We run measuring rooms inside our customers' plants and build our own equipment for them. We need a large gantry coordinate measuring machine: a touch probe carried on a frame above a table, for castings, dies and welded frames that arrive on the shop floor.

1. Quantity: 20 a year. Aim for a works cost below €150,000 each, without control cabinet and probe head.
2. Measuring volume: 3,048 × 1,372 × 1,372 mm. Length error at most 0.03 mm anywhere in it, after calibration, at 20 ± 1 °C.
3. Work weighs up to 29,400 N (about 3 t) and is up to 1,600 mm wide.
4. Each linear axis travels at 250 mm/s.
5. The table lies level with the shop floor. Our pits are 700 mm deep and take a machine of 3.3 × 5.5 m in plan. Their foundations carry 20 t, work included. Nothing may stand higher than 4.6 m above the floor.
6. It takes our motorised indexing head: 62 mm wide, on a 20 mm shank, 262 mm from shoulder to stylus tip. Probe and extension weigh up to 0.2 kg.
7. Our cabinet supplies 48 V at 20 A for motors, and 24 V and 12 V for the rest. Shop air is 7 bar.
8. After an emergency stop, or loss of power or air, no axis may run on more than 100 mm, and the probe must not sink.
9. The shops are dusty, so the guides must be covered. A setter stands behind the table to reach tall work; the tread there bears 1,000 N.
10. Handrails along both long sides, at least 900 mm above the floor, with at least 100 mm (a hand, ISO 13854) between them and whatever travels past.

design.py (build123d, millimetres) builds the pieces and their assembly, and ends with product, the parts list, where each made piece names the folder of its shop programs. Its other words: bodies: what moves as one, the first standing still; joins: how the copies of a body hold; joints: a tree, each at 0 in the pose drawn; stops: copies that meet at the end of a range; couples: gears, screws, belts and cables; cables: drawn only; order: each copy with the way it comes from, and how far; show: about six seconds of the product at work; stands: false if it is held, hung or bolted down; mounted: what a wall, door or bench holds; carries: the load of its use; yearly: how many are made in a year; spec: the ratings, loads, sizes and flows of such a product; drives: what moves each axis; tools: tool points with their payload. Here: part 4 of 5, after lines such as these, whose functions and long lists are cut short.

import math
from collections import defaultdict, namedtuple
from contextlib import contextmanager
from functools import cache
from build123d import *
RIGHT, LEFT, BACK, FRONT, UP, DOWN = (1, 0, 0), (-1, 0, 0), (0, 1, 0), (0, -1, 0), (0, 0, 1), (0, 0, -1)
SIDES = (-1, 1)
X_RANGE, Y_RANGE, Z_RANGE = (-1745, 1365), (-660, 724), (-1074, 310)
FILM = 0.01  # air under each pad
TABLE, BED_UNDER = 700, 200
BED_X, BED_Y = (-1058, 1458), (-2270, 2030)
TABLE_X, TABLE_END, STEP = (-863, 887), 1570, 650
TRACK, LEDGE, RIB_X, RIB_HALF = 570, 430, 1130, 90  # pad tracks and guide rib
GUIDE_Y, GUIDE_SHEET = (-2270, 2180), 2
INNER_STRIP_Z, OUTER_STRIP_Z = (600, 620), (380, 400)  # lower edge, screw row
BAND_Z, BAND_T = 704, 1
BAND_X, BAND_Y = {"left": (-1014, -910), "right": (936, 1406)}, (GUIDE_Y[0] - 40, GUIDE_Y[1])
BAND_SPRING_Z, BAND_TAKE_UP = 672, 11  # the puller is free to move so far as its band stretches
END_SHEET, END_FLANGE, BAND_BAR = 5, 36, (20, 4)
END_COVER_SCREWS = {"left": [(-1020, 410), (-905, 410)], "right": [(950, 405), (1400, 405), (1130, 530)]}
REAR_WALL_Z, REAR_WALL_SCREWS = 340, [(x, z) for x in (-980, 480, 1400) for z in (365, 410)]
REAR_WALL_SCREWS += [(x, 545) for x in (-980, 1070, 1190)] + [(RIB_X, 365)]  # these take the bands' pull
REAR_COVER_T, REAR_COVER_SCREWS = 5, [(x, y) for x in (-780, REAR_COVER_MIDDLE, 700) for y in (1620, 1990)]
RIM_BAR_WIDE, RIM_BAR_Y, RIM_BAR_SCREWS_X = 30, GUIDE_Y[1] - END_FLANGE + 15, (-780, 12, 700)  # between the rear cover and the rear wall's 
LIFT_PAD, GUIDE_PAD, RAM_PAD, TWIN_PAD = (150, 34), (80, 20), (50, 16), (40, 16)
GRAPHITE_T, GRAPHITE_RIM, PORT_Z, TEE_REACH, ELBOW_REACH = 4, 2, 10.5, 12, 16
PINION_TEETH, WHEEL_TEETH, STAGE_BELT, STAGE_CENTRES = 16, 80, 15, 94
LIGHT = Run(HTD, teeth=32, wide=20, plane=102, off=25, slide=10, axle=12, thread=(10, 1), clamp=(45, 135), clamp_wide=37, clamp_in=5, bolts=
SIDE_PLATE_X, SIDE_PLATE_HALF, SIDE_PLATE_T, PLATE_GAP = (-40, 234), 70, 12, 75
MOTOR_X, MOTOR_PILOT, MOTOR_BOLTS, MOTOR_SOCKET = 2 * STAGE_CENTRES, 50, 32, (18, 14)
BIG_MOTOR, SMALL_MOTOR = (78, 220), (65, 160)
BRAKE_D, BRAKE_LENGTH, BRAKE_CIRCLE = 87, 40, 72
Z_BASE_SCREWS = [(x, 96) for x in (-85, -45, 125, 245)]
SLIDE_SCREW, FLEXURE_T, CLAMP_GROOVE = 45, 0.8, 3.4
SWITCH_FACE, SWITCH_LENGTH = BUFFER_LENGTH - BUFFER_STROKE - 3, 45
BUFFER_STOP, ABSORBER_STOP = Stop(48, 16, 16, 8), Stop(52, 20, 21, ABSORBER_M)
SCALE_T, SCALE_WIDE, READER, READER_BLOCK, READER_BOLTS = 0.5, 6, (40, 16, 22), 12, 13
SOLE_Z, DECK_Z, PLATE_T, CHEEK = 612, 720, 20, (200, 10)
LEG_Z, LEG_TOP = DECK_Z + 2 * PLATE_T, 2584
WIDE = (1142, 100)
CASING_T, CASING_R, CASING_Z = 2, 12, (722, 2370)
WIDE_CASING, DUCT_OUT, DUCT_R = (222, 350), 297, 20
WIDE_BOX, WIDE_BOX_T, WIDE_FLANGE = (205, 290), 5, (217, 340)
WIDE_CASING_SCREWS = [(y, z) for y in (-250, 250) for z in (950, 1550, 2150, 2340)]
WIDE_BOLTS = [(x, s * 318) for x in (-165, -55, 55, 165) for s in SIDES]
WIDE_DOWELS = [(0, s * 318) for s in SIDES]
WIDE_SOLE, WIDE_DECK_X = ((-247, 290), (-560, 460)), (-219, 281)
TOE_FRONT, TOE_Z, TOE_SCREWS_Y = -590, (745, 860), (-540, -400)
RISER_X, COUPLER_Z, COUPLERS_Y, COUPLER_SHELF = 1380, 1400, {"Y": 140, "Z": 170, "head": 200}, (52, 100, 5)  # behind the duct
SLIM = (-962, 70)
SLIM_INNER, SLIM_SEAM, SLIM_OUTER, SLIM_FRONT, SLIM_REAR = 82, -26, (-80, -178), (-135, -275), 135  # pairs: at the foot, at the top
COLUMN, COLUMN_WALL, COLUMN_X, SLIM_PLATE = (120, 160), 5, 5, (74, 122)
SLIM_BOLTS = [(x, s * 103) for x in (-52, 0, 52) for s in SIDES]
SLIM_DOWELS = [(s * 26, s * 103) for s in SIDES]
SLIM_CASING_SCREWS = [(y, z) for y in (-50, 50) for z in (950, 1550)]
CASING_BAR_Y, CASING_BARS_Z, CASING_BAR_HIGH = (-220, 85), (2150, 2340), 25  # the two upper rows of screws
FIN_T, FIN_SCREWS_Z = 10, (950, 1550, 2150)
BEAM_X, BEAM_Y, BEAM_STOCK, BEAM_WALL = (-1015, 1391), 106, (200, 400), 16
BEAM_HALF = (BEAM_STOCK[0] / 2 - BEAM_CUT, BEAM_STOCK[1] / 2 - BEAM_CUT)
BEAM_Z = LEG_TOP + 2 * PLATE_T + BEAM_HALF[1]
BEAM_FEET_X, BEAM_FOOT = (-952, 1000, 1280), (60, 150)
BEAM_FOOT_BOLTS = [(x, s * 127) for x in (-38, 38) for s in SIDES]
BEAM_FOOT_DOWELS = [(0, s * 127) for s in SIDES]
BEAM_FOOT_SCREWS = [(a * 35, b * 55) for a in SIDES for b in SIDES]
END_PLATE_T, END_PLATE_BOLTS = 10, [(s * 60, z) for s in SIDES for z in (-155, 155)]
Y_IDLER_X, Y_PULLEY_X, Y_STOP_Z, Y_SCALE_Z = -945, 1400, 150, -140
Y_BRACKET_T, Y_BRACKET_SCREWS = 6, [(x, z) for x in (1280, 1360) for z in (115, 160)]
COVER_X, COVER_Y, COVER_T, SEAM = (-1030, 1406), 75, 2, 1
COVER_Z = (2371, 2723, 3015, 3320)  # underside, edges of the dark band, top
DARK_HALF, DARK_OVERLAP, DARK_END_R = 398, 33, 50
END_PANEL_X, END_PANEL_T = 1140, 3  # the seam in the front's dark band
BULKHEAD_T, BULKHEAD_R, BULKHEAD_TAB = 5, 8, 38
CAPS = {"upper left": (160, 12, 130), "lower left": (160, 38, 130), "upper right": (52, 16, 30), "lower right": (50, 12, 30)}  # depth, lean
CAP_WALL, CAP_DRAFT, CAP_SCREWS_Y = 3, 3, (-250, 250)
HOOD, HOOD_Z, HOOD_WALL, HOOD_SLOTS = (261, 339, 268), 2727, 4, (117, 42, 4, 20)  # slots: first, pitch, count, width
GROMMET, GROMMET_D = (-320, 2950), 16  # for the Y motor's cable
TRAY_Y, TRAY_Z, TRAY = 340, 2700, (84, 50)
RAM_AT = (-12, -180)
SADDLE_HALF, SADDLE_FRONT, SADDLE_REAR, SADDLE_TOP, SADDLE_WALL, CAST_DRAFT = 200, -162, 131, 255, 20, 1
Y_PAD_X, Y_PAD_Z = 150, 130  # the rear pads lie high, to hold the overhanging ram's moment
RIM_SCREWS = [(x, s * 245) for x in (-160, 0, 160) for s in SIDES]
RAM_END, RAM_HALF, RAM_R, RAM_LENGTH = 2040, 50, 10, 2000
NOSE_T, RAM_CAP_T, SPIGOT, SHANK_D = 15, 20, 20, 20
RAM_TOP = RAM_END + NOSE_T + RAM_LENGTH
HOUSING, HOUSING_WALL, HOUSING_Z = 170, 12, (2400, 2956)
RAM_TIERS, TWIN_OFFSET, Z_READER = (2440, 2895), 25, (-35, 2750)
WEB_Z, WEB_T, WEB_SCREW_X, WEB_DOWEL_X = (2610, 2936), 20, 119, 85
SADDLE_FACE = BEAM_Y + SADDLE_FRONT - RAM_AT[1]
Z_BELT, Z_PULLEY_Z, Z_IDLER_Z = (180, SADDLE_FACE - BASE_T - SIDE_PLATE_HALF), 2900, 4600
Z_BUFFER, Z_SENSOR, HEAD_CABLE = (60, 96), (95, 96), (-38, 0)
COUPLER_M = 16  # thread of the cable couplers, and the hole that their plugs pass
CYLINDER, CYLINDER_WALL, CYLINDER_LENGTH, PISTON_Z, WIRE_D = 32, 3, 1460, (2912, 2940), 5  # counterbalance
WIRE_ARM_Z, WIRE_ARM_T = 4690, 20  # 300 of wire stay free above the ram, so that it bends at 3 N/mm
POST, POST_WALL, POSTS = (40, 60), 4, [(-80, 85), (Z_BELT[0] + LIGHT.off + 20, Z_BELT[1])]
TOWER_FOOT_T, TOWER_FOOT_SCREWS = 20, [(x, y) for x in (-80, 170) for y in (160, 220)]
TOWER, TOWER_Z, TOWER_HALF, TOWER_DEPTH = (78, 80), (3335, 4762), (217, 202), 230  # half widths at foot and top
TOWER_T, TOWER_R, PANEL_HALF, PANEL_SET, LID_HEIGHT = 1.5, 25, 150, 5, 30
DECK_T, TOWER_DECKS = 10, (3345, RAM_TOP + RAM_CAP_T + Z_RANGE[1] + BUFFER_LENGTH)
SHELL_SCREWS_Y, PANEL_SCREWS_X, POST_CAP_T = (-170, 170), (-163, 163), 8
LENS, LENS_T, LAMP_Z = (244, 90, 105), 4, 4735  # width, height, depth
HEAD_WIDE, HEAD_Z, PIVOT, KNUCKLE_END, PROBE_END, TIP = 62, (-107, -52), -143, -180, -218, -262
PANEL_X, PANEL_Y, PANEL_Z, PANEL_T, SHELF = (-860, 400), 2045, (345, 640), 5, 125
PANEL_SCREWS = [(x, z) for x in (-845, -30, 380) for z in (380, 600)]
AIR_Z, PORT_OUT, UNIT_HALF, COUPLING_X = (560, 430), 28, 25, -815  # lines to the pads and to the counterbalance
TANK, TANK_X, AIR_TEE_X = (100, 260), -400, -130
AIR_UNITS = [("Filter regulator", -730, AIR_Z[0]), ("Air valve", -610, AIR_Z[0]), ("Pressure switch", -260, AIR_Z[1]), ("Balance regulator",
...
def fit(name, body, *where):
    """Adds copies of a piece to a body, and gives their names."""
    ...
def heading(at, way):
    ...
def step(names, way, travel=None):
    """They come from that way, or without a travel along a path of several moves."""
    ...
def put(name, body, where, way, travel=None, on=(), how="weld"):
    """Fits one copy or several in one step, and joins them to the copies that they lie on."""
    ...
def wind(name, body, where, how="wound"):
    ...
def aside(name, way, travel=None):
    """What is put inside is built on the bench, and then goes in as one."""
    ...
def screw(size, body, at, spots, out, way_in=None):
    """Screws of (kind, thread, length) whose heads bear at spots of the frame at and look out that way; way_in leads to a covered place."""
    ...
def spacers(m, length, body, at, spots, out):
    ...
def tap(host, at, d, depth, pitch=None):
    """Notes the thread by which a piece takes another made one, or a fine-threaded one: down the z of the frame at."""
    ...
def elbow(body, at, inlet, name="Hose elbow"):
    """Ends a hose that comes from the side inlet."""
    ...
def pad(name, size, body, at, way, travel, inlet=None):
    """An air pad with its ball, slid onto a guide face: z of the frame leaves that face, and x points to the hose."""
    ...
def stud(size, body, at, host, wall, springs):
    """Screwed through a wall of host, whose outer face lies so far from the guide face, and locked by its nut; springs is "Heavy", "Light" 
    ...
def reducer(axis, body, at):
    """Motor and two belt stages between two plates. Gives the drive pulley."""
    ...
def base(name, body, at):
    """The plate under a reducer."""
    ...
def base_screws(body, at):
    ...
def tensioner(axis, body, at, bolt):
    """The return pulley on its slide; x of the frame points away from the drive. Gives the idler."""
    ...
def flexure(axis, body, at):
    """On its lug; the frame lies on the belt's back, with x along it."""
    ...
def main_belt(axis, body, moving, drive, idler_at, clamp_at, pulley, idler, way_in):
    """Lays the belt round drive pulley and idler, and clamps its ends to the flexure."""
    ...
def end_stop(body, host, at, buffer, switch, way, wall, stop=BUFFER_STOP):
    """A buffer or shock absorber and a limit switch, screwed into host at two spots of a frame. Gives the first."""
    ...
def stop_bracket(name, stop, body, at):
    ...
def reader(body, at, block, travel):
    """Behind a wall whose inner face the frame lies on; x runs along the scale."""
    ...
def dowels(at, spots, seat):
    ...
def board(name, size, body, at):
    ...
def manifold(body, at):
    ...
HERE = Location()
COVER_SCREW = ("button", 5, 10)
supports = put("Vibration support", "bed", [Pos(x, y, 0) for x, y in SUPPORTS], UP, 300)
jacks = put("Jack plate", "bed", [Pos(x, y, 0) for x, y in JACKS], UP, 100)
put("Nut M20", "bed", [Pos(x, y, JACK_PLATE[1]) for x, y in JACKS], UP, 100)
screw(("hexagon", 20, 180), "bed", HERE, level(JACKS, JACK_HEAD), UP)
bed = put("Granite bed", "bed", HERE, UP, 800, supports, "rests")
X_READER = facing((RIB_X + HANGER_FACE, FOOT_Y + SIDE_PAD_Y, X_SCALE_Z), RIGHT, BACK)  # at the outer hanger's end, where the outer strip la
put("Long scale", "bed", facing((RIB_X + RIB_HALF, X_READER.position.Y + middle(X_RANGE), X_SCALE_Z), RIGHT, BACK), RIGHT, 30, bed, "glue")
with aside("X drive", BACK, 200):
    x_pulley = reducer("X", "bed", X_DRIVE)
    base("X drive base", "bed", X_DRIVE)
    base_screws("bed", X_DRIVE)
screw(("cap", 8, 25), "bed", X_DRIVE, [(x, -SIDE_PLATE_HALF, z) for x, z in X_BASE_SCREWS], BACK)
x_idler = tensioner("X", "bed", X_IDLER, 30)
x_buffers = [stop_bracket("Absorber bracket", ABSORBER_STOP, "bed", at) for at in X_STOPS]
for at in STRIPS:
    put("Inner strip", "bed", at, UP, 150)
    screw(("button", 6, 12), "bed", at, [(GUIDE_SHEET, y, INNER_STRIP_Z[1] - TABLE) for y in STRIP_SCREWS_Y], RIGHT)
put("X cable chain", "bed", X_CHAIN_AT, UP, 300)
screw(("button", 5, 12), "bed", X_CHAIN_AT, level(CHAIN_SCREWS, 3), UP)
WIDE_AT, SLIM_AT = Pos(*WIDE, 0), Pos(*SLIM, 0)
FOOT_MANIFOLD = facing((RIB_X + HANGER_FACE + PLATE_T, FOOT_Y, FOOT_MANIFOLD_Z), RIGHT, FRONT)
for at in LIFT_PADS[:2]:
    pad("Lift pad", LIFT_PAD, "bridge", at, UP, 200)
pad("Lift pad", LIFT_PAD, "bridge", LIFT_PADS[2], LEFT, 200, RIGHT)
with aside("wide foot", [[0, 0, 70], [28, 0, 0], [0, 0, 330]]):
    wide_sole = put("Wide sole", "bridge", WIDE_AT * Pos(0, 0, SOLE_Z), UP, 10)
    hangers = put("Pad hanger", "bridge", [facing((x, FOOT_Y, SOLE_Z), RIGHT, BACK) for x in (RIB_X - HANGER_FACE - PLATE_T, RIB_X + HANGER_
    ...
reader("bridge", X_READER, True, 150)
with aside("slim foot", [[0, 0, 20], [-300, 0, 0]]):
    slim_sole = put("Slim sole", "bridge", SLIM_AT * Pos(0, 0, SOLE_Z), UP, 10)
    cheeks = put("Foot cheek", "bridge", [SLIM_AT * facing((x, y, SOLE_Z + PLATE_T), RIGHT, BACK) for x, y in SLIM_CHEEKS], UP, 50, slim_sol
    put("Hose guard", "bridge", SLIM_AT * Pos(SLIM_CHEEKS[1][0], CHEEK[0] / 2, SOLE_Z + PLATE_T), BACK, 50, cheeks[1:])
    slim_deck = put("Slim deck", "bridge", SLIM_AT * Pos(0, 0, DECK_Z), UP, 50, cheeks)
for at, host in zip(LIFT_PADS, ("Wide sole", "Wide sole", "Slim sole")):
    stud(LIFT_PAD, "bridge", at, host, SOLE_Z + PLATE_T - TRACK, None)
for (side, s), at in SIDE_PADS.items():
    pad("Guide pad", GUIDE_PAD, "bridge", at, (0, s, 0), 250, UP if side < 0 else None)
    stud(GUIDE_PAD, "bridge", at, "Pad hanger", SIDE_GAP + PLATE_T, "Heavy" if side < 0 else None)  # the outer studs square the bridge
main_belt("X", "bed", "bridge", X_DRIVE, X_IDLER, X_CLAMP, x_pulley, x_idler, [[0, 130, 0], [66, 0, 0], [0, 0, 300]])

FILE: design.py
# Legs and beam
with aside("wide leg", UP, 300):
    flange = put("Wide flange", "bridge", WIDE_AT * Pos(0, 0, LEG_Z - PLATE_T), UP, 10)
    half = put("Leg channel", "bridge", WIDE_AT * Pos(0, 0, LEG_Z), UP, 50, flange)
    half += put("Leg channel", "bridge", WIDE_AT * Pos(0, 0, LEG_Z) * Rot(0, 0, 180), FRONT, 50, flange + half)
    put("Coupler shelf", "bridge", Pos(WIDE[0] + WIDE_BOX[0], COUPLERS_Y["Z"], COUPLER_Z), RIGHT, 50, half[:1])
    wide_cap = put("Wide cap", "bridge", WIDE_AT * Pos(0, 0, LEG_TOP), UP, 50, half)
with aside("slim leg", UP, 300):
    flange = put("Slim flange", "bridge", SLIM_AT * Pos(0, 0, LEG_Z - PLATE_T), UP, 10)
    column = put("Column", "bridge", SLIM_AT * Pos(COLUMN_X, 0, LEG_Z), UP, 50, flange)
    put("Fin", "bridge", SLIM_AT * Pos(0, 0, LEG_Z), LEFT, 50, column)
    put("Casing bar", "bridge", [SLIM_AT * facing((COLUMN_X + COLUMN[0] / 2, 0, z), RIGHT, BACK) for z in CASING_BARS_Z], RIGHT, 50, column)
    slim_cap = put("Slim cap", "bridge", SLIM_AT * Pos(0, 0, LEG_TOP), UP, 50, column)

for at, pins, bolts, deck in ((WIDE_AT, WIDE_DOWELS, WIDE_BOLTS, wide_deck), (SLIM_AT, SLIM_DOWELS, SLIM_BOLTS, slim_deck)):
    dowels(at * Pos(0, 0, LEG_Z - PLATE_T), pins, deck)
    screw(("cap", 12, 40), "bridge", at, level(bolts, LEG_Z), UP)
COUPLERS = {name: Pos(RISER_X, y, COUPLER_Z + COUPLER_SHELF[2]) for name, y in COUPLERS_Y.items()}
put("Cable coupler", "bridge", list(COUPLERS.values()), UP, 45)
put("Thin nut M16", "bridge", [at * facing((0, 0, -COUPLER_SHELF[2]), DOWN, BACK) for at in COUPLERS.values()], DOWN, 45)
BEAM_AT, BEAM_FRONT = Pos(0, BEAM_Y, BEAM_Z), BEAM_Y - BEAM_HALF[0]
BEAM_FEET = [Pos(x, BEAM_Y, LEG_TOP + PLATE_T) for x in BEAM_FEET_X]
with aside("beam", UP, 300):
    beam = put("Beam", "bridge", BEAM_AT, UP, 10)
    for x, s in zip(BEAM_X, SIDES):
        put("Beam end", "bridge", facing((x, BEAM_Y, BEAM_Z), (s, 0, 0), BACK), (s, 0, 0), 50, beam)
    for at in BEAM_FEET:
        put("Beam foot", "bridge", at, DOWN, 50)
        screw(("countersunk", 10, 35), "bridge", at, level(BEAM_FOOT_SCREWS, 0), DOWN)
for at, leg_cap in zip(BEAM_FEET, (slim_cap, wide_cap, wide_cap)):
    dowels(at, BEAM_FOOT_DOWELS, leg_cap)
    screw(("cap", 12, 40), "bridge", at, level(BEAM_FOOT_BOLTS, PLATE_T), UP)
put("Short scale", "bridge", facing((RAM_AT[0] + middle(Y_RANGE), BEAM_Y + BEAM_HALF[0], BEAM_Z + Y_SCALE_Z), BACK, RIGHT), BACK, 30, beam, "glue")
BRIDGE_BOARD_AT = WIDE_AT * Pos(*BRIDGE_BOARD, LEG_TOP + PLATE_T)
board("Junction board", JUNCTION_BOARD, "bridge", BRIDGE_BOARD_AT)

# Carriage round the beam
RAM_AXIS, SADDLE_AT = Pos(*RAM_AT, 0), Pos(RAM_AT[0], BEAM_Y, BEAM_Z)
SADDLE_BACK = SADDLE_AT * facing((0, SADDLE_REAR, 0), FRONT, RIGHT)
Y_READER = SADDLE_AT * facing((0, SADDLE_REAR, Y_SCALE_Z), BACK, RIGHT)
Z_READER_AT = RAM_AXIS * ram_face(0) * facing((HOUSING / 2 - HOUSING_WALL, *Z_READER), RIGHT, UP)
put("Saddle", "carriage", SADDLE_AT, FRONT, 400)
with aside("saddle back", BACK, 100):
    saddle_back = put("Saddle back", "carriage", SADDLE_BACK, BACK, 10)
    reader("carriage", Y_READER, True, 200)
screw(("cap", 8, 35), "carriage", SADDLE_BACK, level(RIM_SCREWS, -SADDLE_WALL), DOWN)
# In the order of their hose: spot, face, its distance to the saddle's outside, springs
Y_PADS = {s: [(SADDLE_AT * facing((s * Y_PAD_X, y, z), way, (-s, 0, 0)), wall, springs) for y, z, way, wall, springs in (
    (-BEAM_HALF[0], Y_PAD_Z, FRONT, -SADDLE_FRONT - BEAM_HALF[0], "Light" if s > 0 else None),
    (0, BEAM_HALF[1], UP, SADDLE_TOP - BEAM_HALF[1], None),
    (BEAM_HALF[0], Y_PAD_Z, BACK, SADDLE_REAR + SADDLE_WALL - BEAM_HALF[0], "Heavy"),
    (0, -BEAM_HALF[1], DOWN, SADDLE_TOP - BEAM_HALF[1], "Light"),
    (-BEAM_HALF[0], -Y_PAD_Z, FRONT, -SADDLE_FRONT - BEAM_HALF[0], None))] for s in SIDES}
for s, ring in Y_PADS.items():
    for k, (at, wall, springs) in enumerate(ring):
        pad("Guide pad", GUIDE_PAD, "carriage", at, (s, 0, 0), 150, DOWN if k == 4 else None)
        stud(GUIDE_PAD, "carriage", at, "Saddle back" if k == 2 else "Saddle", wall, springs)
CARRIAGE_MANIFOLD_AT = SADDLE_AT * facing((CARRIAGE_MANIFOLD[0], SADDLE_FRONT, CARRIAGE_MANIFOLD[1]), FRONT, DOWN)
CARRIAGE_BOARD_AT = SADDLE_AT * Pos(*CARRIAGE_BOARD, SADDLE_TOP)
last = manifold("carriage", CARRIAGE_MANIFOLD_AT)
put("Blanking plug", "carriage", CARRIAGE_MANIFOLD_AT * facing((MANIFOLD_HALF, *GALLERY), RIGHT), DOWN, 20, last, "press")  # the push-in port's collet grips it
board("Junction board", JUNCTION_BOARD, "carriage", CARRIAGE_BOARD_AT)
put("Chain bracket", "carriage", SADDLE_AT * Pos(0, SADDLE_REAR + SADDLE_WALL, 0), BACK, 50)
screw(("cap", 6, 16), "carriage", SADDLE_BACK, level(Y_CHAIN_SCREWS, -SADDLE_WALL - 4), DOWN)
y_buffers = [stop_bracket("Stop bracket", BUFFER_STOP, "bridge", at) for at in Y_STOPS]
with aside("ram housing", FRONT, 100):
    housing = put("Ram housing", "carriage", RAM_AXIS * Pos(0, 0, HOUSING_Z[0]) * ram_face(0), UP, 10)
    webs = put("Housing web", "carriage", [RAM_AXIS * Pos(0, 0, z) for z in WEB_Z], BACK, 120, housing)
    for web, (x, z) in zip(webs, WEB_DOWELS):
        put("Dowel", "carriage", RAM_AXIS * facing((x, SADDLE_FACE - DOWEL_LENGTH / 2, z), BACK), BACK, 25, [web], "press")
    reader("carriage", Z_READER_AT, False, 250)
screw(("cap", 8, 35), "carriage", RAM_AXIS, [(x, SADDLE_FACE - 20, z) for x, z in WEB_SCREWS], FRONT)
z_buffers = [end_stop("carriage", "Housing web", RAM_AXIS, (*Z_BUFFER, HOUSING_Z[1]), (*Z_SENSOR, HOUSING_Z[1]), UP, WEB_T)]

# Ram with its counterbalance
Z_CLAMP = RAM_AXIS * facing((Z_BELT[0], Z_BELT[1] - belt_radius(LIGHT), RAM_TOP + RAM_CAP_T / 2), FRONT, UP)
BALANCE_INLET = RAM_AXIS * ram_face(2) * Pos(RAM_HALF, 0, RAM_TOP + BALANCE_PORT[1])
with aside("ram", UP, 2100):
    ram = put("Ram", "ram", RAM_AXIS * Pos(0, 0, RAM_END + NOSE_T) * ram_face(0), UP, 10)
    put("Short scale", "ram", RAM_AXIS * ram_face(0) * facing((RAM_HALF, Z_READER[0], Z_READER[1] - middle(Z_RANGE)), RIGHT, UP), heading(ram_face(0), RIGHT), 20, ram, "glue")
    put("Ram nose", "ram", RAM_AXIS * Pos(0, 0, RAM_END) * ram_face(0), DOWN, 50)
    with aside("counterbalance", UP, 1600):
        ram_cap = put("Ram cap", "ram", RAM_AXIS * Pos(0, 0, RAM_TOP), UP, 10)
        put("Balance cylinder", "ram", RAM_AXIS * Pos(0, 0, RAM_TOP - 5), DOWN, 50, ram_cap, "glue")
        tap("Ram cap", RAM_AXIS * Pos(0, 0, RAM_TOP + RAM_CAP_T), GLAND_M, RAM_CAP_T + 5, 1)
        put("Wire gland", "ram", RAM_AXIS * Pos(0, 0, RAM_TOP + RAM_CAP_T), UP, 30)
        with aside("piston", DOWN, 1900):
            put("Balance piston", "carriage", RAM_AXIS * Pos(0, 0, PISTON_Z[0]), UP, 10)
            wind("Piston seal", "carriage", RAM_AXIS * Pos(0, 0, PISTON_Z[0] + SEAL_Z), "opened")
            tap("Balance piston", RAM_AXIS * Pos(0, 0, PISTON_Z[1]), WIRE_D, 15)
            put("Balance wire", "carriage", RAM_AXIS * Pos(0, 0, WIRE_Z[0]), UP, 20)
        put("Nut M5", "carriage", RAM_AXIS * Pos(0, 0, WIRE_ARM_Z - WIRE_WASHER_T - 4.7), UP, 50)
        put("Wire washer", "carriage", RAM_AXIS * Pos(0, 0, WIRE_ARM_Z - WIRE_WASHER_T), UP, 50)
        flexure("Z", "ram", Z_CLAMP)
        RAM_COUPLER = RAM_AXIS * Pos(*HEAD_CABLE, RAM_TOP + RAM_CAP_T)
        tap("Ram cap", RAM_COUPLER, COUPLER_M, RAM_CAP_T + SPIGOT, 1.5)
        put("Cable coupler", "ram", RAM_COUPLER, UP, 45)
        tap("Ram cap", BALANCE_INLET * facing((0, 0, 0), RIGHT), GLAND_M, 9, 1)
        elbow("ram", BALANCE_INLET, heading(BALANCE_INLET, (0, 1, 1)), "Large elbow")
    for k in range(4):
        screw(("countersunk", 5, 20), "ram", RAM_AXIS * ram_face(k), [(RAM_HALF, 0, z) for z in (RAM_END + NOSE_T + RAM_SCREW_Z, RAM_TOP - RAM_SCREW_Z)], RIGHT)
Z_PADS = [RAM_AXIS * ram_face(k) * facing((RAM_HALF, offset, z), RIGHT, (0, 0, side)) for k, offset, z, side, _ in RAM_PADS]
for at, (k, along, z, _, springs) in zip(Z_PADS, RAM_PADS):
    name, size = ("Twin pad", TWIN_PAD) if along else ("Ram pad", RAM_PAD)
    pad(name, size, "carriage", at, UP if z == RAM_TIERS[1] else DOWN, 160, heading(ram_face(k), FRONT) if along > 0 else None)
    stud(size, "carriage", at, "Ram housing", HOUSING / 2 - RAM_HALF, springs)

# Z drive and tower frame
Y_CLAMP = facing((RAM_AT[0] + SADDLE_HALF + 20, BEAM_FRONT - LIGHT.off, BEAM_Z + belt_radius(LIGHT)), UP, RIGHT)
Z_DRIVE_AT = RAM_AXIS * Z_DRIVE
with aside("Z drive", FRONT, 60):
    with aside("Z base", BACK, 10):
        z_base = base("Z drive base", "carriage", Z_DRIVE_AT)
        put("Drive lug", "carriage", Y_CLAMP * Pos(0, 0, FLEXURE_T), BACK, 30, z_base)
    with aside("Z reducer", FRONT, 50):
        z_pulley = reducer("Z", "carriage", Z_DRIVE_AT)
    base_screws("carriage", Z_DRIVE_AT)
    flexure("Y", "carriage", Y_CLAMP)
screw(("cap", 8, 25), "carriage", Z_DRIVE_AT, [(x, -SIDE_PLATE_HALF, z) for x, z in Z_BASE_SCREWS], BACK)
with aside("tower frame", UP, 1750):
    foot = put("Tower foot", "carriage", RAM_AXIS * Pos(0, 0, POST_Z[0] - TOWER_FOOT_T), UP, 10)
    posts = put("Tower post", "carriage", [RAM_AXIS * Pos(x, y, POST_Z[0]) for x, y in POSTS], UP, 50, foot)
    for name, z in zip(("Tower collar", "Head plate"), TOWER_DECKS):
        put(name, "carriage", RAM_AXIS * Pos(0, 0, z), UP, POST_Z[1] - z + 20, posts)
    put("Wire arm", "carriage", RAM_AXIS * Pos(0, 0, WIRE_ARM_Z), UP, POST_Z[1] - WIRE_ARM_Z + 20, posts[:1])
    for post, (x, y) in zip(posts, POSTS):
        put("Post cap", "carriage", RAM_AXIS * Pos(x, y, POST_Z[1]), UP, 20, [post])
screw(("cap", 8, 40), "carriage", RAM_AXIS, level(TOWER_FOOT_SCREWS, POST_Z[0]), UP)
for name, z in (("Wire washer", WIRE_ARM_T), ("Nut M5", WIRE_ARM_T + WIRE_WASHER_T)):
    put(name, "carriage", RAM_AXIS * Pos(0, 0, WIRE_ARM_Z + z), UP, 25)
z_buffers.append(end_stop("carriage", "Head plate", RAM_AXIS, (*Z_BUFFER, TOWER_DECKS[1]), (*Z_SENSOR, TOWER_DECKS[1]), DOWN, DECK_T))
Z_IDLER = RAM_AXIS * facing((Z_BELT[0] + LIGHT.off, Z_BELT[1], Z_IDLER_Z), LEFT, UP)
z_idler = tensioner("Z", "carriage", Z_IDLER, 65)
for name, z in (("Post sleeve", POST_WALL), ("Nut M8", POST_WALL + POST[0])):
    put(name, "carriage", [Z_IDLER * facing((s * SLIDE_SCREW, 0, -z), DOWN) for s in SIDES], RIGHT, 55)
main_belt("Z", "carriage", "ram", Z_DRIVE_AT, Z_IDLER, Z_CLAMP, z_pulley, z_idler, [[0, 0, 100], [-80, 0, 0], [0, -400, 0]])

# Y drive, bulkheads and tray
Y_DRIVE = facing((Y_PULLEY_X, BEAM_FRONT - LIGHT.off - LIGHT.plane, BEAM_Z), BACK, RIGHT)
Y_IDLER = facing((Y_IDLER_X, BEAM_FRONT, BEAM_Z), FRONT, LEFT)
y_idler = tensioner("Y", "bridge", Y_IDLER, 25)
put("Y drive bracket", "bridge", Pos(Y_PULLEY_X, BEAM_FRONT, BEAM_Z), FRONT, 50)
screw(("cap", 8, 16), "bridge", Pos(0, BEAM_FRONT - Y_BRACKET_T, BEAM_Z), [(x, 0, z) for x, z in Y_BRACKET_SCREWS], FRONT)
for side, x, s in zip(("Left", "Right"), COVER_X, SIDES):
    put(side + " bulkhead", "bridge", Pos(x, COVER_Y, BEAM_Z), (s, 0, 0), 300)
    screw(("cap", 8, 16), "bridge", BEAM_AT, [(x, y, z) for y, z in END_PLATE_BOLTS], (s, 0, 0))
put("Grommet", "bridge", facing((COVER_X[1], COVER_Y + GROMMET[0], GROMMET[1]), RIGHT), RIGHT, 15, ["Right bulkhead-1"], "snap")
with aside("Y drive", RIGHT, 350):
    y_pulley = reducer("Y", "bridge", Y_DRIVE)
screw(("cap", 6, 20), "bridge", Y_DRIVE, [(x, -SIDE_PLATE_HALF - Y_BRACKET_T, z) for x, z in MOUNT_SCREWS], FRONT)
main_belt("Y", "bridge", "carriage", Y_DRIVE, Y_IDLER, Y_CLAMP, y_pulley, y_idler, [[250, 0, 0], [0, -400, 0]])
COVERS_AT = Pos(middle(COVER_X), COVER_Y, 0)
with aside("chain tray", [[0, 82, 0], [0, 0, 400], [0, 300, 0]]):
    put("Chain tray", "bridge", Pos(middle(COVER_X), TRAY_Y, TRAY_Z), UP, 10)
    put("Y cable chain", "bridge", Y_CHAIN_AT, UP, 100)
    screw(("button", 5, 12), "bridge", Y_CHAIN_AT, level(CHAIN_SCREWS, 3), UP)
    put("Nut M5", "bridge", [Y_CHAIN_AT * facing(point, DOWN) for point in level(CHAIN_SCREWS, -COVER_T)], DOWN, 20)
for s in SIDES:
    screw(COVER_SCREW, "bridge", COVERS_AT, [(s * (width(COVER_X) / 2 - BULKHEAD_T - COVER_T), y, z) for y, z in TRAY_SCREWS], (-s, 0, 0))
put("Chain end", "carriage", Y_CHAIN_AT, BACK, 300)
screw(("cap", 5, 10), "carriage", Y_CHAIN_AT, level(CHAIN_END_SCREWS, CHAIN_TOP + CHAIN_END[1] + 4), UP)

# Probe head
HEAD_AT = RAM_AXIS * Pos(0, 0, RAM_END)
head = step(fit("Head body", "ram", HEAD_AT) + fit("Head fork", "fork", HEAD_AT) + fit("Head knuckle", "knuckle", HEAD_AT), DOWN, 60)
screw(("set", 8, 40), "ram", HEAD_AT * ram_face(0), [(SHANK_D / 2 + 40 - 0.01, 0, NOSE_T / 2)], RIGHT)
put("Trigger probe", "knuckle", HEAD_AT * Pos(0, 0, KNUCKLE_END), DOWN, 20)
put("Stylus", "knuckle", HEAD_AT * Pos(0, 0, PROBE_END), DOWN, 20)

# Service panel
PANEL_AT = Pos(0, PANEL_Y, 0)
SHELF_AT = PANEL_AT * Pos(0, 0, PANEL_Z[0])
INTERLOCK_AT = facing((INTERLOCK[0], PANEL_Y, INTERLOCK[1]), BACK, LEFT)
spacers(6, PANEL_Y - PANEL_T - BED_Y[1], "bed", HERE, [(x, BED_Y[1], z) for x, z in PANEL_SCREWS], BACK)
with aside("service panel", BACK, 200):
    put("Service panel", "bed", SHELF_AT, BACK, 10)
    for name, x, z, screws_at in [(*unit, UNIT_SCREWS) for unit in AIR_UNITS] + [("Reservoir", TANK_X, AIR_Z[0], TANK_SCREWS), ("Braking contactor", *CONTACTOR_AT, UNIT_SCREWS)]:
        put(name, "bed", PANEL_AT * Pos(x, 0, z), BACK, 150)
        screw(("cap", 5, 10), "bed", PANEL_AT, [(x + u, 4, z + v) for u, v in screws_at], BACK)
    for name, (x, z) in RESISTORS.items():
        put(name, "bed", PANEL_AT * Pos(x, 0, z), BACK, 50)
        screw(("cap", 4, 8), "bed", PANEL_AT, [(x + u, 3, z + v) for u, v in RESISTOR_SCREWS], BACK)
    board("Interlock board", INTERLOCK_BOARD, "bed", INTERLOCK_AT)
    for name, x in SOCKETS.items():
        put(name, "bed", SHELF_AT * Pos(x, SOCKET_Y, 0), DOWN, 40)
        screw(("cap", 4, 8), "bed", SHELF_AT * Pos(x, SOCKET_Y, 0), level(SOCKET_SCREWS, -3), DOWN)
    put("Air coupling", "bed", SHELF_AT * Pos(COUPLING_X, PORT_OUT, 0), DOWN, 40)
    put("Thin nut M16", "bed", SHELF_AT * Pos(COUPLING_X, PORT_OUT, PANEL_T), UP, 30)
screw(("button", 6, 12), "bed", PANEL_AT, [(x, 0, z) for x, z in PANEL_SCREWS], BACK)

# Covers of the beam
put("Motor hood", "bridge", Pos(COVER_X[1], COVER_Y - DARK_HALF, HOOD_Z), RIGHT, 300)
put("Hood screw", "bridge", [facing((COVER_X[1] - BULKHEAD_T, COVER_Y + y, z), LEFT) for y, z in HOOD_BOSSES], LEFT, 25)
for s in SIDES:
    at = COVERS_AT * Rot(0, 0, 90 + 90 * s) * Pos(0, -DARK_HALF, middle(DARK_Z))
    put("Dark band", "bridge", at, (0, s, 0), 100)
    screw(COVER_SCREW, "bridge", at, [(x, 0, z - middle(DARK_Z)) for x in COVER_SCREWS_X for z in DARK_SCREWS_Z], FRONT)
put("End panel", "bridge", facing((END_PANEL_X, COVER_Y - DARK_HALF, middle(DARK_Z)), FRONT, RIGHT), FRONT, 30, ["Dark band-1"], "glue")
for band, (lip, way, high) in BANDS.items():
    for side, s in (("front", -1), ("rear", 1)):
        put(f"{band.capitalize()} {side} cover", "bridge", COVERS_AT * Pos(0, 0, lip), (0, s, 0), 700)
        screw(COVER_SCREW, "bridge", COVERS_AT, [(x, y, lip + way * high) for x in COVER_SCREWS_X for y in cover_screws(band, s)], (0, 0, way))
for side, x, s in zip(("left", "right"), COVER_X, SIDES):
    at, out, spacer = Pos(x, COVER_Y, 0), (s, 0, 0), CAPS["upper " + side][2]
    spacers(5, spacer, "bridge", at, [(0, y, z) for y, z in cap_screws(side)], out)
    if side == "left":
        put("Dark end", "bridge", at * Pos(0, 0, middle(COVER_Z[1:3])), out, 200)
        screw(COVER_SCREW, "bridge", at, [(-spacer - COVER_T, y, middle(COVER_Z[1:3])) for y in CAP_SCREWS_Y], out)
    for band, (lip, way, high) in BANDS.items():
        cap_at = at * facing((0, 0, lip), out, Vector(0, 0, way).cross(Vector(out)))
        put(f"{band.capitalize()} {side} cap", "bridge", cap_at, out, 300)
        screw(COVER_SCREW, "bridge", cap_at, [(y, high / 2, spacer + CAP_WALL) for y in CAP_SCREWS_Y], UP)

# Covers of the tower
TOWER_AT = RAM_AXIS * Pos(*TOWER, 0)
for name, s in (("Front panel", -1), ("Rear panel", 1)):
    at = TOWER_AT * facing((0, s * DECK_DEPTH, TOWER_Z[0]), (0, s, 0), (-s, 0, 0))
    put(name, "carriage", at, (0, s, 0), 100)
    screw(("button", 5, 12), "carriage", at, [(x, z - TOWER_Z[0], TOWER_T) for x in PANEL_SCREWS_X for z in DECK_SCREWS_Z], UP)
LAMP_AT = TOWER_AT * facing((0, -DECK_DEPTH - TOWER_T, LAMP_Z), FRONT)
put("Warning lamp", "carriage", LAMP_AT, FRONT, 40)
put("Thin nut M16", "carriage", LAMP_AT * facing((0, 0, -TOWER_T), DOWN), BACK, 40)
for turned in (0, 180):
    at = TOWER_AT * Rot(0, 0, turned)
    put("Tower shell", "carriage", at * Pos(0, 0, TOWER_Z[0]), heading(at, RIGHT), 150)
    screw(("button", 5, 12), "carriage", at, [(tower_half(z - 5), y, z) for y in SHELL_SCREWS_Y for z in DECK_SCREWS_Z], RIGHT)
with aside("tower lid", UP, 120):
    put("Tower lid", "carriage", TOWER_AT * Pos(0, 0, TOWER_Z[1]), UP, 10)
    put("Lamp lens", "carriage", TOWER_AT * Pos(0, 0, TOWER_TOP), UP, 100)
    screw(("button", 5, 16), "carriage", TOWER_AT, level(LENS_SCREWS, TOWER_TOP + LENS_T), UP)
    put("Nut M5", "carriage", [TOWER_AT * facing(point, DOWN) for point in level(LENS_SCREWS, TOWER_TOP - CAP_WALL)], DOWN, 20)
screw(COVER_SCREW, "carriage", TOWER_AT, level(LID_SCREWS, TOWER_TOP), UP)

# Guide covers
for x, turned in ((BED_X[0] - GUIDE_SHEET, 0), (BED_X[1] + GUIDE_SHEET, 180)):
    at = Pos(x, GUIDE_MIDDLE, TABLE) * Rot(0, 0, turned)
    put("Outer strip", "bed", at, heading(at, LEFT), 100)
    screw(("button", 6, 12), "bed", at, [(0, y, OUTER_STRIP_Z[1] - TABLE) for y in STRIP_SCREWS_Y], LEFT)
with aside("tread", UP, 100):
    rear_cover = put("Rear cover", "bed", Pos(0, TABLE_END, STEP), UP, 10)
    put("Rim bar", "bed", Pos(0, RIM_BAR_Y, STEP + REAR_COVER_T), UP, 20)
    screw(("button", 6, 12), "bed", HERE, [(x, RIM_BAR_Y, STEP) for x in RIM_BAR_SCREWS_X], DOWN)
screw(("button", 6, 12), "bed", HERE, level(REAR_COVER_SCREWS, STEP + REAR_COVER_T), UP)
spacers(6, GUIDE_Y[1] - BED_Y[1], "bed", HERE, [(x, BED_Y[1], z) for x, z in REAR_WALL_SCREWS], BACK)
put("Rear wall", "bed", Pos(0, GUIDE_Y[1], TABLE), BACK, 100)
screw(("button", 6, 12), "bed", HERE, [(x, GUIDE_Y[1] + END_SHEET, z) for x, z in REAR_WALL_SCREWS], BACK)
HATCH_AT = facing((0, GUIDE_Y[1] + END_SHEET, 0), FRONT, RIGHT)
put("Service hatch", "bed", HATCH_AT, BACK, 60)
screw(COVER_SCREW, "bed", HATCH_AT, level(HATCH_SCREWS, -GUIDE_SHEET), DOWN)
for side, edges in BAND_X.items():
    at, name = Pos(middle(edges), 0, 0), side.capitalize()
    put(name + " end cover", "bed", at * Pos(0, GUIDE_Y[0], TABLE), FRONT, 100)
    screw(("button", 6, 12), "bed", HERE, [(x, GUIDE_Y[0] - END_SHEET, z) for x, z in END_COVER_SCREWS[side]], FRONT)
    put(name + " band puller", "bed", at * Pos(0, GUIDE_Y[0], TABLE), UP, 60)
    seats = [(x, GUIDE_Y[0], BAND_SPRING_Z) for x in band_screws(side)]
    put("Band spring", "bed", [at * facing(seat, FRONT) * Pos(0, 0, END_SHEET) for seat in seats], DOWN, 50)
    # The guide screws draw the puller in until the band is clamped; then they are backed off and locked
    screw(("cap", 8, 80), "bed", at * Pos(0, PULLER_FRONT - BAND_TAKE_UP, 0), seats, FRONT)
    put("Nut M8", "bed", [at * facing(seat, BACK) for seat in seats], BACK, 20)
    put(name + " band", "bed", at * Pos(0, middle(BAND_Y), BAND_Z), FRONT, width(BAND_Y))
    put(name + " band bar", "bed", [at * Pos(0, y, BAND_Z + BAND_T) for y in BAND_SCREWS_Y], UP, 30)
    screw(COVER_SCREW, "bed", at, [(x, y, BAND_Z + BAND_T + BAND_BAR[1]) for x in band_screws(side) for y in BAND_SCREWS_Y], UP)

# Covers of the legs
LOW = Pos(0, 0, CASING_Z[0])
for name, at, box, face, spots, s in (("Wide casing", WIDE_AT, -WIDE_BOX[0], -WIDE_CASING[0], WIDE_CASING_SCREWS, -1), ("Cable duct", WIDE_AT, WIDE_BOX[0], DUCT_OUT, WIDE_CASING_SCREWS, 1),
                                      ("Slim inner casing", SLIM_AT, COLUMN_X + COLUMN[0] / 2, SLIM_INNER, SLIM_CASING_SCREWS, 1)):
    spacers(5, round(abs(face - box)) - CASING_T, "bridge", at, [(box, y, z) for y, z in spots], (s, 0, 0))
    put(name, "bridge", at * LOW, (s, 0, 0), 500)
    screw(COVER_SCREW, "bridge", at, [(face, y, z) for y, z in spots], (s, 0, 0))
screw(COVER_SCREW, "bridge", SLIM_AT, [(SLIM_INNER, y, z) for y, z in CASING_BAR_SCREWS], RIGHT)
put("Slim outer casing", "bridge", SLIM_AT * LOW, LEFT, 300)
screw(("button", 5, 12), "bridge", SLIM_AT, [slim_outer(z) for z in FIN_SCREWS_Z], tuple(SLIM_OUTER_FACE[1]))
put("Toe", "bridge", WIDE_AT * LOW, UP, 200)
for s in SIDES:
    screw(("button", 5, 12), "bridge", WIDE_AT, [(s * (CASING_T - WIDE_DECK_X[0]), y, DECK_Z + PLATE_T / 2 + 2) for y in TOE_SCREWS_Y], (s, 0, 0))

# Reference spheres and probe rack
for x, y in STANDS:
    at = Pos(x, y, TABLE) * Rot(0, 0, 45)
    put("Stand base", "bed", at, UP, 50, bed, "rests")
    tap("Stand base", at * Pos(0, 0, STAND_BASE[1]), 10, STAND_BASE[1])
    put("Stand post", "bed", at * Pos(0, 0, STAND_BASE[1]), UP, 30)
    put("Reference sphere", "bed", at * Pos(0, 0, STAND_BASE[1] + STAND_POST[1]), UP, 20)
RACK_FOOT = Pos(*RACK_AT, 0)
put("Rack stud", "bed", RACK_FOOT * Pos(0, 0, TABLE - 20), UP, 30)
put("Rack post", "bed", RACK_FOOT * Pos(0, 0, TABLE), UP, 30)
for z in RACK_Z:
    put("Probe rack", "bed", RACK_FOOT * Pos(0, 0, z), UP, TABLE + RACK_POST[1] - z + 10)
    screw(("set", 6, 10), "bed", RACK_FOOT, [(0, -RACK_POST[0] / 2 - 10, z + RACK[2] / 2)], FRONT)
put("Rack knob", "bed", RACK_FOOT * Pos(0, 0, TABLE + RACK_POST[1]), UP, 20)

# Railings and terminal
FITTINGS = {"Elbow": (False, RIGHT), "Tee": (True, RIGHT), "Corner elbow": (False, RIGHT, BACK), "Corner tee": (True, RIGHT, BACK), "Top tee": (False, RIGHT, LEFT), "Cross": (True, RIGHT, LEFT)}
PIPES, flanges = {"Railing post": RAIL_Z[1] - PIPE_STOP - POST_FOOT}, []

TERMINAL_AT = Pos(TERMINAL_X, POSTS_Y[0], RAIL_Z[1])


def post(at, kinds, way, rails=()):
    """A post with its flange and its two fittings, pushed onto the ends of rails. Gives the fittings."""
    with aside(f"post {len(flanges) + 1}", way, 150):
        flanges.extend(put("Floor flange", "bed", at, UP, 10))
        pipe = put("Railing post", "bed", at * Pos(0, 0, POST_FOOT), UP, 100, flanges[-1:], "clamp")
        fittings = [put(kind, "bed", at * Pos(0, 0, z), UP, RAIL_Z[1] - z + 70, pipe, "clamp")[0] for kind, z in zip(kinds, RAIL_Z)]
    joins.extend([rail, fitting, "clamp"] for rail, fitting in zip(rails, fittings))
    return fittings


def rails(name, at, way, span, fittings):
    PIPES[name] = span - 2 * PIPE_STOP
    return [put(name, "bed", at * facing(Vector(way) * PIPE_STOP + Vector(0, 0, z), way), way, 60, [fitting], "clamp")[0] for z, fitting in zip(RAIL_Z, fittings)]


for (side, x), s in zip(RAIL_X.items(), SIDES):
    corners = {"front": facing((x, POSTS_Y[0], 0), UP, RIGHT if s < 0 else BACK), "rear": facing((x, POSTS_Y[-1], 0), UP, FRONT if s < 0 else LEFT)}
    fittings = first = post(corners["front"], ("Corner tee", "Corner elbow"), UP)
    for start, end in zip(POSTS_Y, POSTS_Y[1:]):  # the set screws of the middle posts' top tees look away from the legs
        pipes = rails("Long rail" if start == POSTS_Y[0] else "Short rail", Pos(x, start, 0), BACK, end - start, fittings)
        fittings = post(corners["rear"], ("Corner tee", "Corner elbow"), BACK, pipes) if end == POSTS_Y[-1] else post(facing((x, end, 0), UP, (0, s, 0)), ("Cross", "Top tee"), BACK, pipes)
    for (end, at), corner in zip(corners.items(), (first, fittings)):
        span, inward = RETURNS[f"{side} {end}"], (-s, 0, 0)
        pipes = rails(f"{side.capitalize()} {end} rail", Pos(at.position), inward, span, corner)
        if (side, end) == ("right", "front"):
            with aside("terminal", inward, 550):
                desk = TERMINAL_AT * DESK.location
                unit = [copy for name in ("Terminal", "Display", "Bezel", "Keyboard", "Number pad", "Stop button") for copy in fit(name, "bed", TERMINAL_AT)]
                step(unit + fit("Trim strip", "bed", *[desk * Pos(0, y, 0) for y in TRIMS]) + fit("Pilot lamp", "bed", *[desk * Pos(*lamp, 0) for lamp in PILOT_LAMPS]), UP, 10)
                put("Rail clamp", "bed", [TERMINAL_AT * Pos(x, 0, 0) for x in RAIL_CLAMPS], DOWN, 100, pipes[1:], "clamp")
                screw(("cap", 6, 16), "bed", TERMINAL_AT, level(TERMINAL_SCREWS, TERMINAL[2][1] - 6), DOWN)
        post(facing(at.position + Vector(inward) * span, UP, (s, 0, 0)), ("Tee", "Elbow"), inward, pipes)

joints[:0] = [
    {"name": "X", "type": "slide", "on": "bed", "moves": "bridge", "at": [RIB_X, FOOT_Y, TRACK], "axis": BACK, "range": X_RANGE, "lifts_off": True},
    {"name": "Y", "type": "slide", "on": "bridge", "moves": "carriage", "at": [RAM_AT[0], BEAM_Y, BEAM_Z], "axis": RIGHT, "range": Y_RANGE},
    {"name": "Z", "type": "slide", "on": "carriage", "moves": "ram", "at": [*RAM_AT, middle(RAM_TIERS)], "axis": UP, "range": Z_RANGE},
    {"name": "swivel", "type": "hinge", "on": "ram", "moves": "fork", "at": [*RAM_AT, RAM_END + HEAD_Z[0]], "axis": UP, "range": [-180, 180]},
    {"name": "tilt", "type": "hinge", "on": "fork", "moves": "knuckle", "at": [*RAM_AT, RAM_END + PIVOT], "axis": LEFT, "range": [0, 105]},
]
# Each range ends where its buffer or shock absorber is met; their strokes are free, but left out of it
for axis, ends, buffers, moving in (("X", X_RANGE, x_buffers, striker), ("Y", Y_RANGE, y_buffers, saddle_back), ("Z", Z_RANGE, z_buffers, ram_cap)):
    stops += [{"joint": axis, "at": end, "between": moving + buffer} for end, buffer in zip(ends, buffers)]
drives += [{"joint": axis, "by": head[k:k + 2], "rated": 0.45, "peak": 0.45, "speed": 30, "brake": True} for k, axis in enumerate(("swivel", "tilt"))]


# ---------------------------------------------------------------- cables and hoses
# They are tied to both ends of each chain and to the spacers behind the duct; ties, and the plugs on boards, motors and head, are not drawn

cables = []
BLACK, SCREENED, HOSE = "black rubber", "grey plastic", "#2f7fd0 plastic"
OVER_DRIVE, CARRIAGE_RUN = 632, 3115
PLUG_TOP = BOARD_STAND + BOARD_T + 9


def cable(d, finish, *legs):
    """Each leg is a body and the corners that the cable takes on it; a corner is rounded to three diameters, or to its fourth number."""
    corners = [(body, Vector(*tuple(point)[:3]), (*point, 3 * d)[3]) for body, *points in legs for point in points]
    ways = [(b[1] - a[1]).normalized() for a, b in zip(corners, corners[1:])]
    through = []
    for (body, point, r), before, after in zip(corners, ways[:1] + ways, ways + ways[-1:]):
        reach = r * (before - after).length / (before + after).length
        for end, way in ((point - before * reach, before), (point + after * reach, after)):
            if not through or (end - Vector(through[-1][1])).length > 0.5:
                through.append([body, [round(v, 2) for v in end], [round(v, 4) for v in way]])
    cables.append({"d": d, "finish": finish, "through": through})


def spots(at, *points):
    return [(*spot(at, *point[:3]), *point[3:]) for point in points]


def plug(at, where, high):
    """Down onto a board's plug, from so high above the board's seat."""
    return spots(at, (*where, high), (*where, PLUG_TOP))


def on_panel(name, y):
    return plug(INTERLOCK_AT, INTERLOCK_PLUGS[name], y - PANEL_Y)


def on_bridge(name, z):
    return plug(BRIDGE_BOARD_AT, JUNCTION_PLUGS[name], z - BRIDGE_BOARD_AT.position.Z)


def on_carriage(name, z=CARRIAGE_RUN):
    return plug(CARRIAGE_BOARD_AT, JUNCTION_PLUGS[name], z - CARRIAGE_BOARD_AT.position.Z)


def socket_top(name, x=0, y=0):
    return spot(SHELF_AT, SOCKETS[name] + x, SOCKET_Y + y, SOCKET_TOP)


def raised(point, z):
    return (*tuple(point)[:2], z)


def in_chain(at, axis, lane):
    """The corners of a chain's bend, and its moving end."""
    bend, low, high = -CHAIN_RUN[axis] - CHAIN_R, CHAIN[1] / 2, CHAIN_TOP - CHAIN[1] / 2
    return spots(at, (bend, lane, low, CHAIN_R), (bend, lane, high, CHAIN_R)), spots(at, (0, lane, high))


def to_foot(start, y, lane):
    """From the service panel over the X drive, along the ledge and through the X chain. Gives the legs on bed and bridge."""
    x, (bend, end) = X_CHAIN[0] - lane, in_chain(X_CHAIN_AT, "X", lane)
    return ["bed", *start, (x, y, OVER_DRIVE), (x, y, LEDGE + CHAIN[1] / 2), *bend], ["bridge", *end]


def up_leg(slit, riser, z=800):
    """Between the guards in the slit beside the band, and up behind the duct."""
    return [(GUARD_X, slit, z), (RISER_X, riser, z + 400)]


def to_beam(start, y, lane, slit, riser, slant=0):
    bed_leg, bridge_leg = to_foot(start, y, lane)
    x, _, z = bridge_leg[-1]
    return bed_leg, bridge_leg + [(x, slit - slant, z), (GUARD_X, slit, z), *up_leg(slit, riser)]


def to_coupler(d, name, start, lane, slit, riser, slant=0):
    """A cable of its own through the X chain. Gives the start of the one that goes on from its coupler."""
    bed_leg, bridge_leg = to_beam(start, start[-1][1], lane, slit, COUPLERS_Y[name], slant)
    cable(d, BLACK, bed_leg, bridge_leg + spots(COUPLERS[name], (0, 0, -40)))
    return ["bridge", *spots(COUPLERS[name], (0, 0, 30), (0, 0, 150)), (RISER_X, riser, COUPLER_Z + 450)]


def to_carriage(riser, lane):
    """From the duct into the tray and through the Y chain. Gives the rest of the leg on the bridge, and the start of that on the carriage."""
    bend, end = in_chain(Y_CHAIN_AT, "Y", lane)
    y, over = TRAY_Y + lane, TRAY_Z + TRAY[1] + 50
    drop = [(RISER_X, riser, over), (1250, y, over)] if riser else []
    return [*drop, (1000, y, TRAY_Z + CHAIN[1] / 2), *bend], ["carriage", *end]


def rise(leg, x, z):
    """Out of the Y chain, and up behind the saddle."""
    _, y, low = leg[-1]
    return leg + [(x, y, low), (x, y, z)]


def up_tower(x, z):
    """From the saddle's top through the covers' slot and the collar, to the head plate's rear window."""
    return spots(RAM_AXIS, (x, 105, z), (x, 105, 3450), (x, 175, 3650))


def tower_loop(x, y, z):
    """Over the head plate and down in a loop, which the ram's end draws out. Gives the legs' points on carriage and ram."""
    over, bottom, cap = TOWER_DECKS[1] + 95, 3480, RAM_TOP + RAM_CAP_T
    return up_tower(x, z) + spots(RAM_AXIS, (x, 175, over), (x, y, over), (x + 105, y, over), (x + 105, y, bottom, 45), (x + 15, y, bottom, 45)), spots(RAM_AXIS, (x + 15, y, cap - 60))


def switch_lead(k, length):
    return spots(places["Limit switch"][k], (0, 0, SWITCH_FACE - SWITCH_LENGTH), (0, 0, SWITCH_FACE - SWITCH_LENGTH - length))


def branch(at, k, length=17):
    return spots(at, (BRANCHES[k], BRANCH_Y - 5, GALLERY[1]), (BRANCHES[k], BRANCH_Y + length, GALLERY[1]))


def main_port(at, s, length):
    return spots(at, (s * (MANIFOLD_HALF - 8), *GALLERY), (s * (MANIFOLD_HALF + length), *GALLERY))


def motor_lead(drive, motor, high):
    """Down into the motor's socket."""
    top = spot(drive, MOTOR_X, 0, 20 - SIDE_PLATE_T - motor[1]) + Vector(UP) * (motor[0] / 2 - 7 + MOTOR_SOCKET[1])
    return [raised(top, high), top]


# Motors, and the braking circuit of X and Y
CONTACTOR_Z = [CONTACTOR_AT[1] + z for z in both(CONTACTOR[2] / 2)]
x_feed, y_feed = (socket_top("Drive socket", x) for x in (8, -8))
for start in (x_feed, y_feed):
    cable(8, BLACK, ["bed", start, raised(start, CONTACTOR_Z[0])])
cable(8, BLACK, ["bed", raised(x_feed, CONTACTOR_Z[1]), raised(x_feed, 590), *motor_lead(X_DRIVE, BIG_MOTOR, 590)])
for k, (x, z) in enumerate(RESISTORS.values()):
    for s in SIDES:
        terminal, side = (CONTACTOR_AT[0] + s * (6 + 10 * k), PANEL_Y + 40 + 12 * k), x + s * (RESISTOR_END + 14)
        cable(3, BLACK, ["bed", (*terminal, CONTACTOR_Z[1]), (*terminal, z - 20), (side, terminal[1], z), (side, PANEL_Y + RESISTOR[1] / 2, z), (x + s * RESISTOR_END, PANEL_Y + RESISTOR[1] / 2, z)])
bridge_leg = to_coupler(8, "Y", [raised(y_feed, CONTACTOR_Z[1]), raised(y_feed, OVER_DRIVE)], -25, 20, 230, 45)
y, z = COVER_Y + GROMMET[0], GROMMET[1]
cable(8, BLACK, bridge_leg + [(RISER_X, 230, 2540), (RISER_X, y, 2540), (RISER_X, y, z), (1480, y, z), *motor_lead(Y_DRIVE, SMALL_MOTOR, z)])
start = socket_top("Drive socket", 0, 10)
bridge_leg = to_coupler(8, "Z", [start, raised(start, 395), (385, start.Y, 440), (385, start.Y, OVER_DRIVE)], -15, 36, 244, 20)
tray_leg, carriage_leg = to_carriage(244, -24)
lead = motor_lead(Z_DRIVE_AT, SMALL_MOTOR, CARRIAGE_RUN)
cable(8, BLACK, bridge_leg + tray_leg, rise(carriage_leg, 100, CARRIAGE_RUN) + [(lead[0][0], TRAY_Y - 24, CARRIAGE_RUN), *lead])

# Head and probe
start = socket_top("Probe socket", 0, -12)
bridge_leg = to_coupler(6, "head", [start, raised(start, 520), (start.X, 2106, OVER_DRIVE)], -6, 52, 257)
tray_leg, carriage_leg = to_carriage(257, -14)
tower_leg, ram_leg = tower_loop(130, -52, 3190)
top = spot(RAM_COUPLER, 0, 0, 30)
over = top.Z + 30
cable(6, BLACK, bridge_leg + tray_leg, rise(carriage_leg, 118, 3190) + tower_leg, ["ram", *ram_leg, raised(ram_leg[0], over), (top.X, ram_leg[0][1], over), raised(top, over), top])
cable(6, BLACK, ["ram", spot(RAM_COUPLER, 0, 0, -40), raised(top, RAM_END + HEAD_Z[1] - 13)])

# Trunk, readers, switches, brake, valve, lamp and terminal
start = socket_top("Signal socket")
cable(10, SCREENED, ["bed", start, *on_panel("cabinet", start.Y)])
start = socket_top("Signal socket", 0, 10)
cable(6, SCREENED, ["bed", start, *on_panel("data", start.Y)])
coil = (CONTACTOR_AT[0] - CONTACTOR[0] / 2, PANEL_Y + 45, CONTACTOR_AT[1])
cable(4, BLACK, ["bed", coil, (coil[0] - 80, *coil[1:]), *on_panel("contactor", coil[1])])
start = on_panel("trunk", 2095)[::-1]
bed_leg, bridge_leg = to_beam([*start, (start[1][0] + 60, 2095, OVER_DRIVE)], 2095, 16, 84, 298)
cable(10, SCREENED, bed_leg, bridge_leg + [(RISER_X, 298, 2660), *on_bridge("in", 2660)])
start = on_bridge("out", 2660)[::-1]
tray_leg, carriage_leg = to_carriage(None, 20)
cable(10, SCREENED, ["bridge", *start, *[(start[0][0], y, z) for y, z in ((435, 2660), (435, 2800), (TRAY_Y + 20, 2800))], *tray_leg], rise(carriage_leg, 55, 3160) + on_carriage("in", 3160))
x, y, z = spot(X_READER, READER[0] / 2, 0, -READER_BLOCK - READER[2] / 2)
cable(4, SCREENED, ["bridge", (x, y, z), (x, 520, z), (1310, 520, z), (1310, 520, 585), (1310, 200, 585), (GUARD_X, 200, 585), *up_leg(200, 326), (RISER_X, 326, 2645), *on_bridge("first reader", 2645)])
x, y, z = spot(Y_READER, READER[0] / 2, 0, -READER_BLOCK - READER[2] / 2)
cable(4, SCREENED, ["carriage", (x, y, z), (x + 25, y, z), (x + 25, y, 2740), (x + 25, 280, 2740), (x + 25, 280, CARRIAGE_RUN), *on_carriage("first reader")])
cable(4, SCREENED, ["carriage", *spots(Z_READER_AT, (READER[0] / 2, 0, -READER[2] / 2), (50, 0, -READER[2] / 2), (50, 0, 35)),
                    *spots(RAM_AXIS, (140, 82, Z_READER[1] + 50), (140, 82, CARRIAGE_RUN + 10)), *on_carriage("second reader", CARRIAGE_RUN + 10)])
for k, name, x, y in ((0, "first limit", 1022, 2144), (1, "second limit", 1012, 2150)):
    lead, floor = switch_lead(k, 90), LEDGE + 2  # clipped to the trench's floor, under the hanger's way
    cable(4, BLACK, ["bed", *lead, raised(lead[1], floor), (x, lead[1][1], floor), (x, y, floor), (x, y, OVER_DRIVE), (400, y, OVER_DRIVE), *on_panel(name, y)])
for k, name, z in ((2, "first limit", 2688), (3, "second limit", 2678)):
    lead = switch_lead(k, 50)
    x, _, high = lead[1]
    cable(4, BLACK, ["bridge", *lead, (x, 290, high), (x, 290, z), (1070, 290, z), *on_bridge(name, z)])
lead = switch_lead(4, 14)
cable(4, BLACK, ["carriage", *lead, *spots(RAM_AXIS, (140, 96, lead[1][2]), (140, 96, CARRIAGE_RUN)), *on_carriage("first limit")])
lead = switch_lead(5, 20)
cable(4, BLACK, ["carriage", *lead, *spots(RAM_AXIS, (Z_SENSOR[0], 175, lead[1][2]), (Z_SENSOR[0], 175, 3650), (114, 112, 3450), (114, 112, 3135)), *on_carriage("second limit", 3135)])
link = [plug(CARRIAGE_BOARD_AT, ((pin - 8.5) * PLUG_PITCH, JUNCTION_PLUGS["out"][1]), PLUG_TOP + 12) for pin in (4, 16)]  # closes the stop circuit
cable(2, BLACK, ["carriage", *link[0][::-1], *link[1]])
top = spot(Z_DRIVE_AT, STAGE_CENTRES - BRAKE_D / 2, 0, -SIDE_PLATE_T - 26)
cable(4, BLACK, ["carriage", top, raised(top, CARRIAGE_RUN), (top.X, 182, CARRIAGE_RUN), *on_carriage("brake")])
lead = spots(LAMP_AT, (0, 0, -30), (0, 0, -320))
cable(4, BLACK, ["carriage", *lead, *spots(RAM_AXIS, (TOWER[0], 175, 3650), (114, 100, 3450), (114, 100, 3145)), *on_carriage("lamp", 3145)])
for (_, x, z), name, y in zip((AIR_UNITS[1], AIR_UNITS[2], AIR_UNITS[4]), ("valve", "pad air", "balance air"), (2170, 2156, 2163)):
    cable(4, BLACK, ["bed", (x, PANEL_Y + PORT_OUT + 15, z + 45), (x, y, z + 45), (0, y, z + 45), *on_panel(name, y)])
start = socket_top("Terminal socket")
cable(8, SCREENED, ["bed", start, *on_panel("terminal", start.Y)])
x, y, z = spot(TERMINAL_AT, -TERMINAL_HALF, 0, 90)
cable(8, BLACK, ["bed", (x, y, z), (x - 22, y, z), (x - 22, y - 60, z - 120), (x - 10, y - 60, 1100, 200), (x + 150, y - 60, 4, 60), (1485, y - 60, 4, 60), (1485, start.Y, 4, 60), (start.X, start.Y, 4, 60),
                 raised(start, PANEL_Z[0] - 10)])

# Air: mains of 8, branches of 4
line = PANEL_Y + PORT_OUT
cable(8, HOSE, ["bed", (COUPLING_X, line, PANEL_Z[0] + 15), (COUPLING_X, line, AIR_Z[0]), (TANK_X - TANK[1] / 2, line, AIR_Z[0])])
bed_leg, bridge_leg = to_foot([(TANK_X + TANK[1] / 2, line, AIR_Z[0]), (5, line, AIR_Z[0]), (5, line, OVER_DRIVE)], line, 27)
inlet = main_port(FOOT_MANIFOLD, 1, 70)
cable(8, HOSE, bed_leg, bridge_leg + [(bridge_leg[-1][0], inlet[1][1], bridge_leg[-1][2]), *inlet[::-1]])
start = main_port(FOOT_MANIFOLD, -1, 45)
tray_leg, carriage_leg = to_carriage(281, 4)
inlet = main_port(CARRIAGE_MANIFOLD_AT, -1, 3140 - BEAM_Z - MANIFOLD_HALF)

cable(8, HOSE, ["bridge", *start, (GUARD_X, *start[1][1:]), *up_leg(start[1][1], 281, 1400), *tray_leg], rise(carriage_leg, 75, 3140) + [(inlet[1][0], TRAY_Y + 4, 3140), *inlet[::-1]])
regulator = (AIR_UNITS[3][1], line, AIR_Z[1])
cable(8, HOSE, ["bed", (AIR_TEE_X, line, AIR_Z[0] - 10), (AIR_TEE_X, line, AIR_Z[1]), regulator])
# The counterbalance breathes 47 l a minute at full speed, and its line of 8 loses 0.1 bar
bed_leg, bridge_leg = to_beam([regulator, (-625, line, AIR_Z[1]), (-625, 2158, AIR_Z[1]), (-560, 2158, OVER_DRIVE)], 2158, 4, 66, 268)
tray_leg, carriage_leg = to_carriage(268, -6)
tower_leg, ram_leg = tower_loop(122, -62, 3175)
inlet = spots(BALANCE_INLET, (ELBOW_REACH, 18, 18), (ELBOW_REACH, 0, 0))
cable(8, HOSE, bed_leg, bridge_leg + tray_leg, rise(carriage_leg, 110, 3175) + tower_leg, ["ram", *ram_leg, raised(ram_leg[0], inlet[0][2]), *inlet])
start = branch(FOOT_MANIFOLD, 1)
x, y, under = SLIM[0] + 60, SLIM[1] + LIFT_PAD[0] / 2 + TEE_REACH, TRACK + FILM + PORT_Z
cable(4, HOSE, ["bridge", *start, (GUARD_X, 146, FOOT_MANIFOLD_Z), *up_leg(146, 314), (RISER_X, 314, 2686), (x + 40, 314, 2686), (x + 40, 314, 2540), (x, y + 8, 2540), (x, y + 8, 900),
                (x, y + 40, 800), (x, y + 40, under), (x, y, under), (SLIM[0], y, under)])
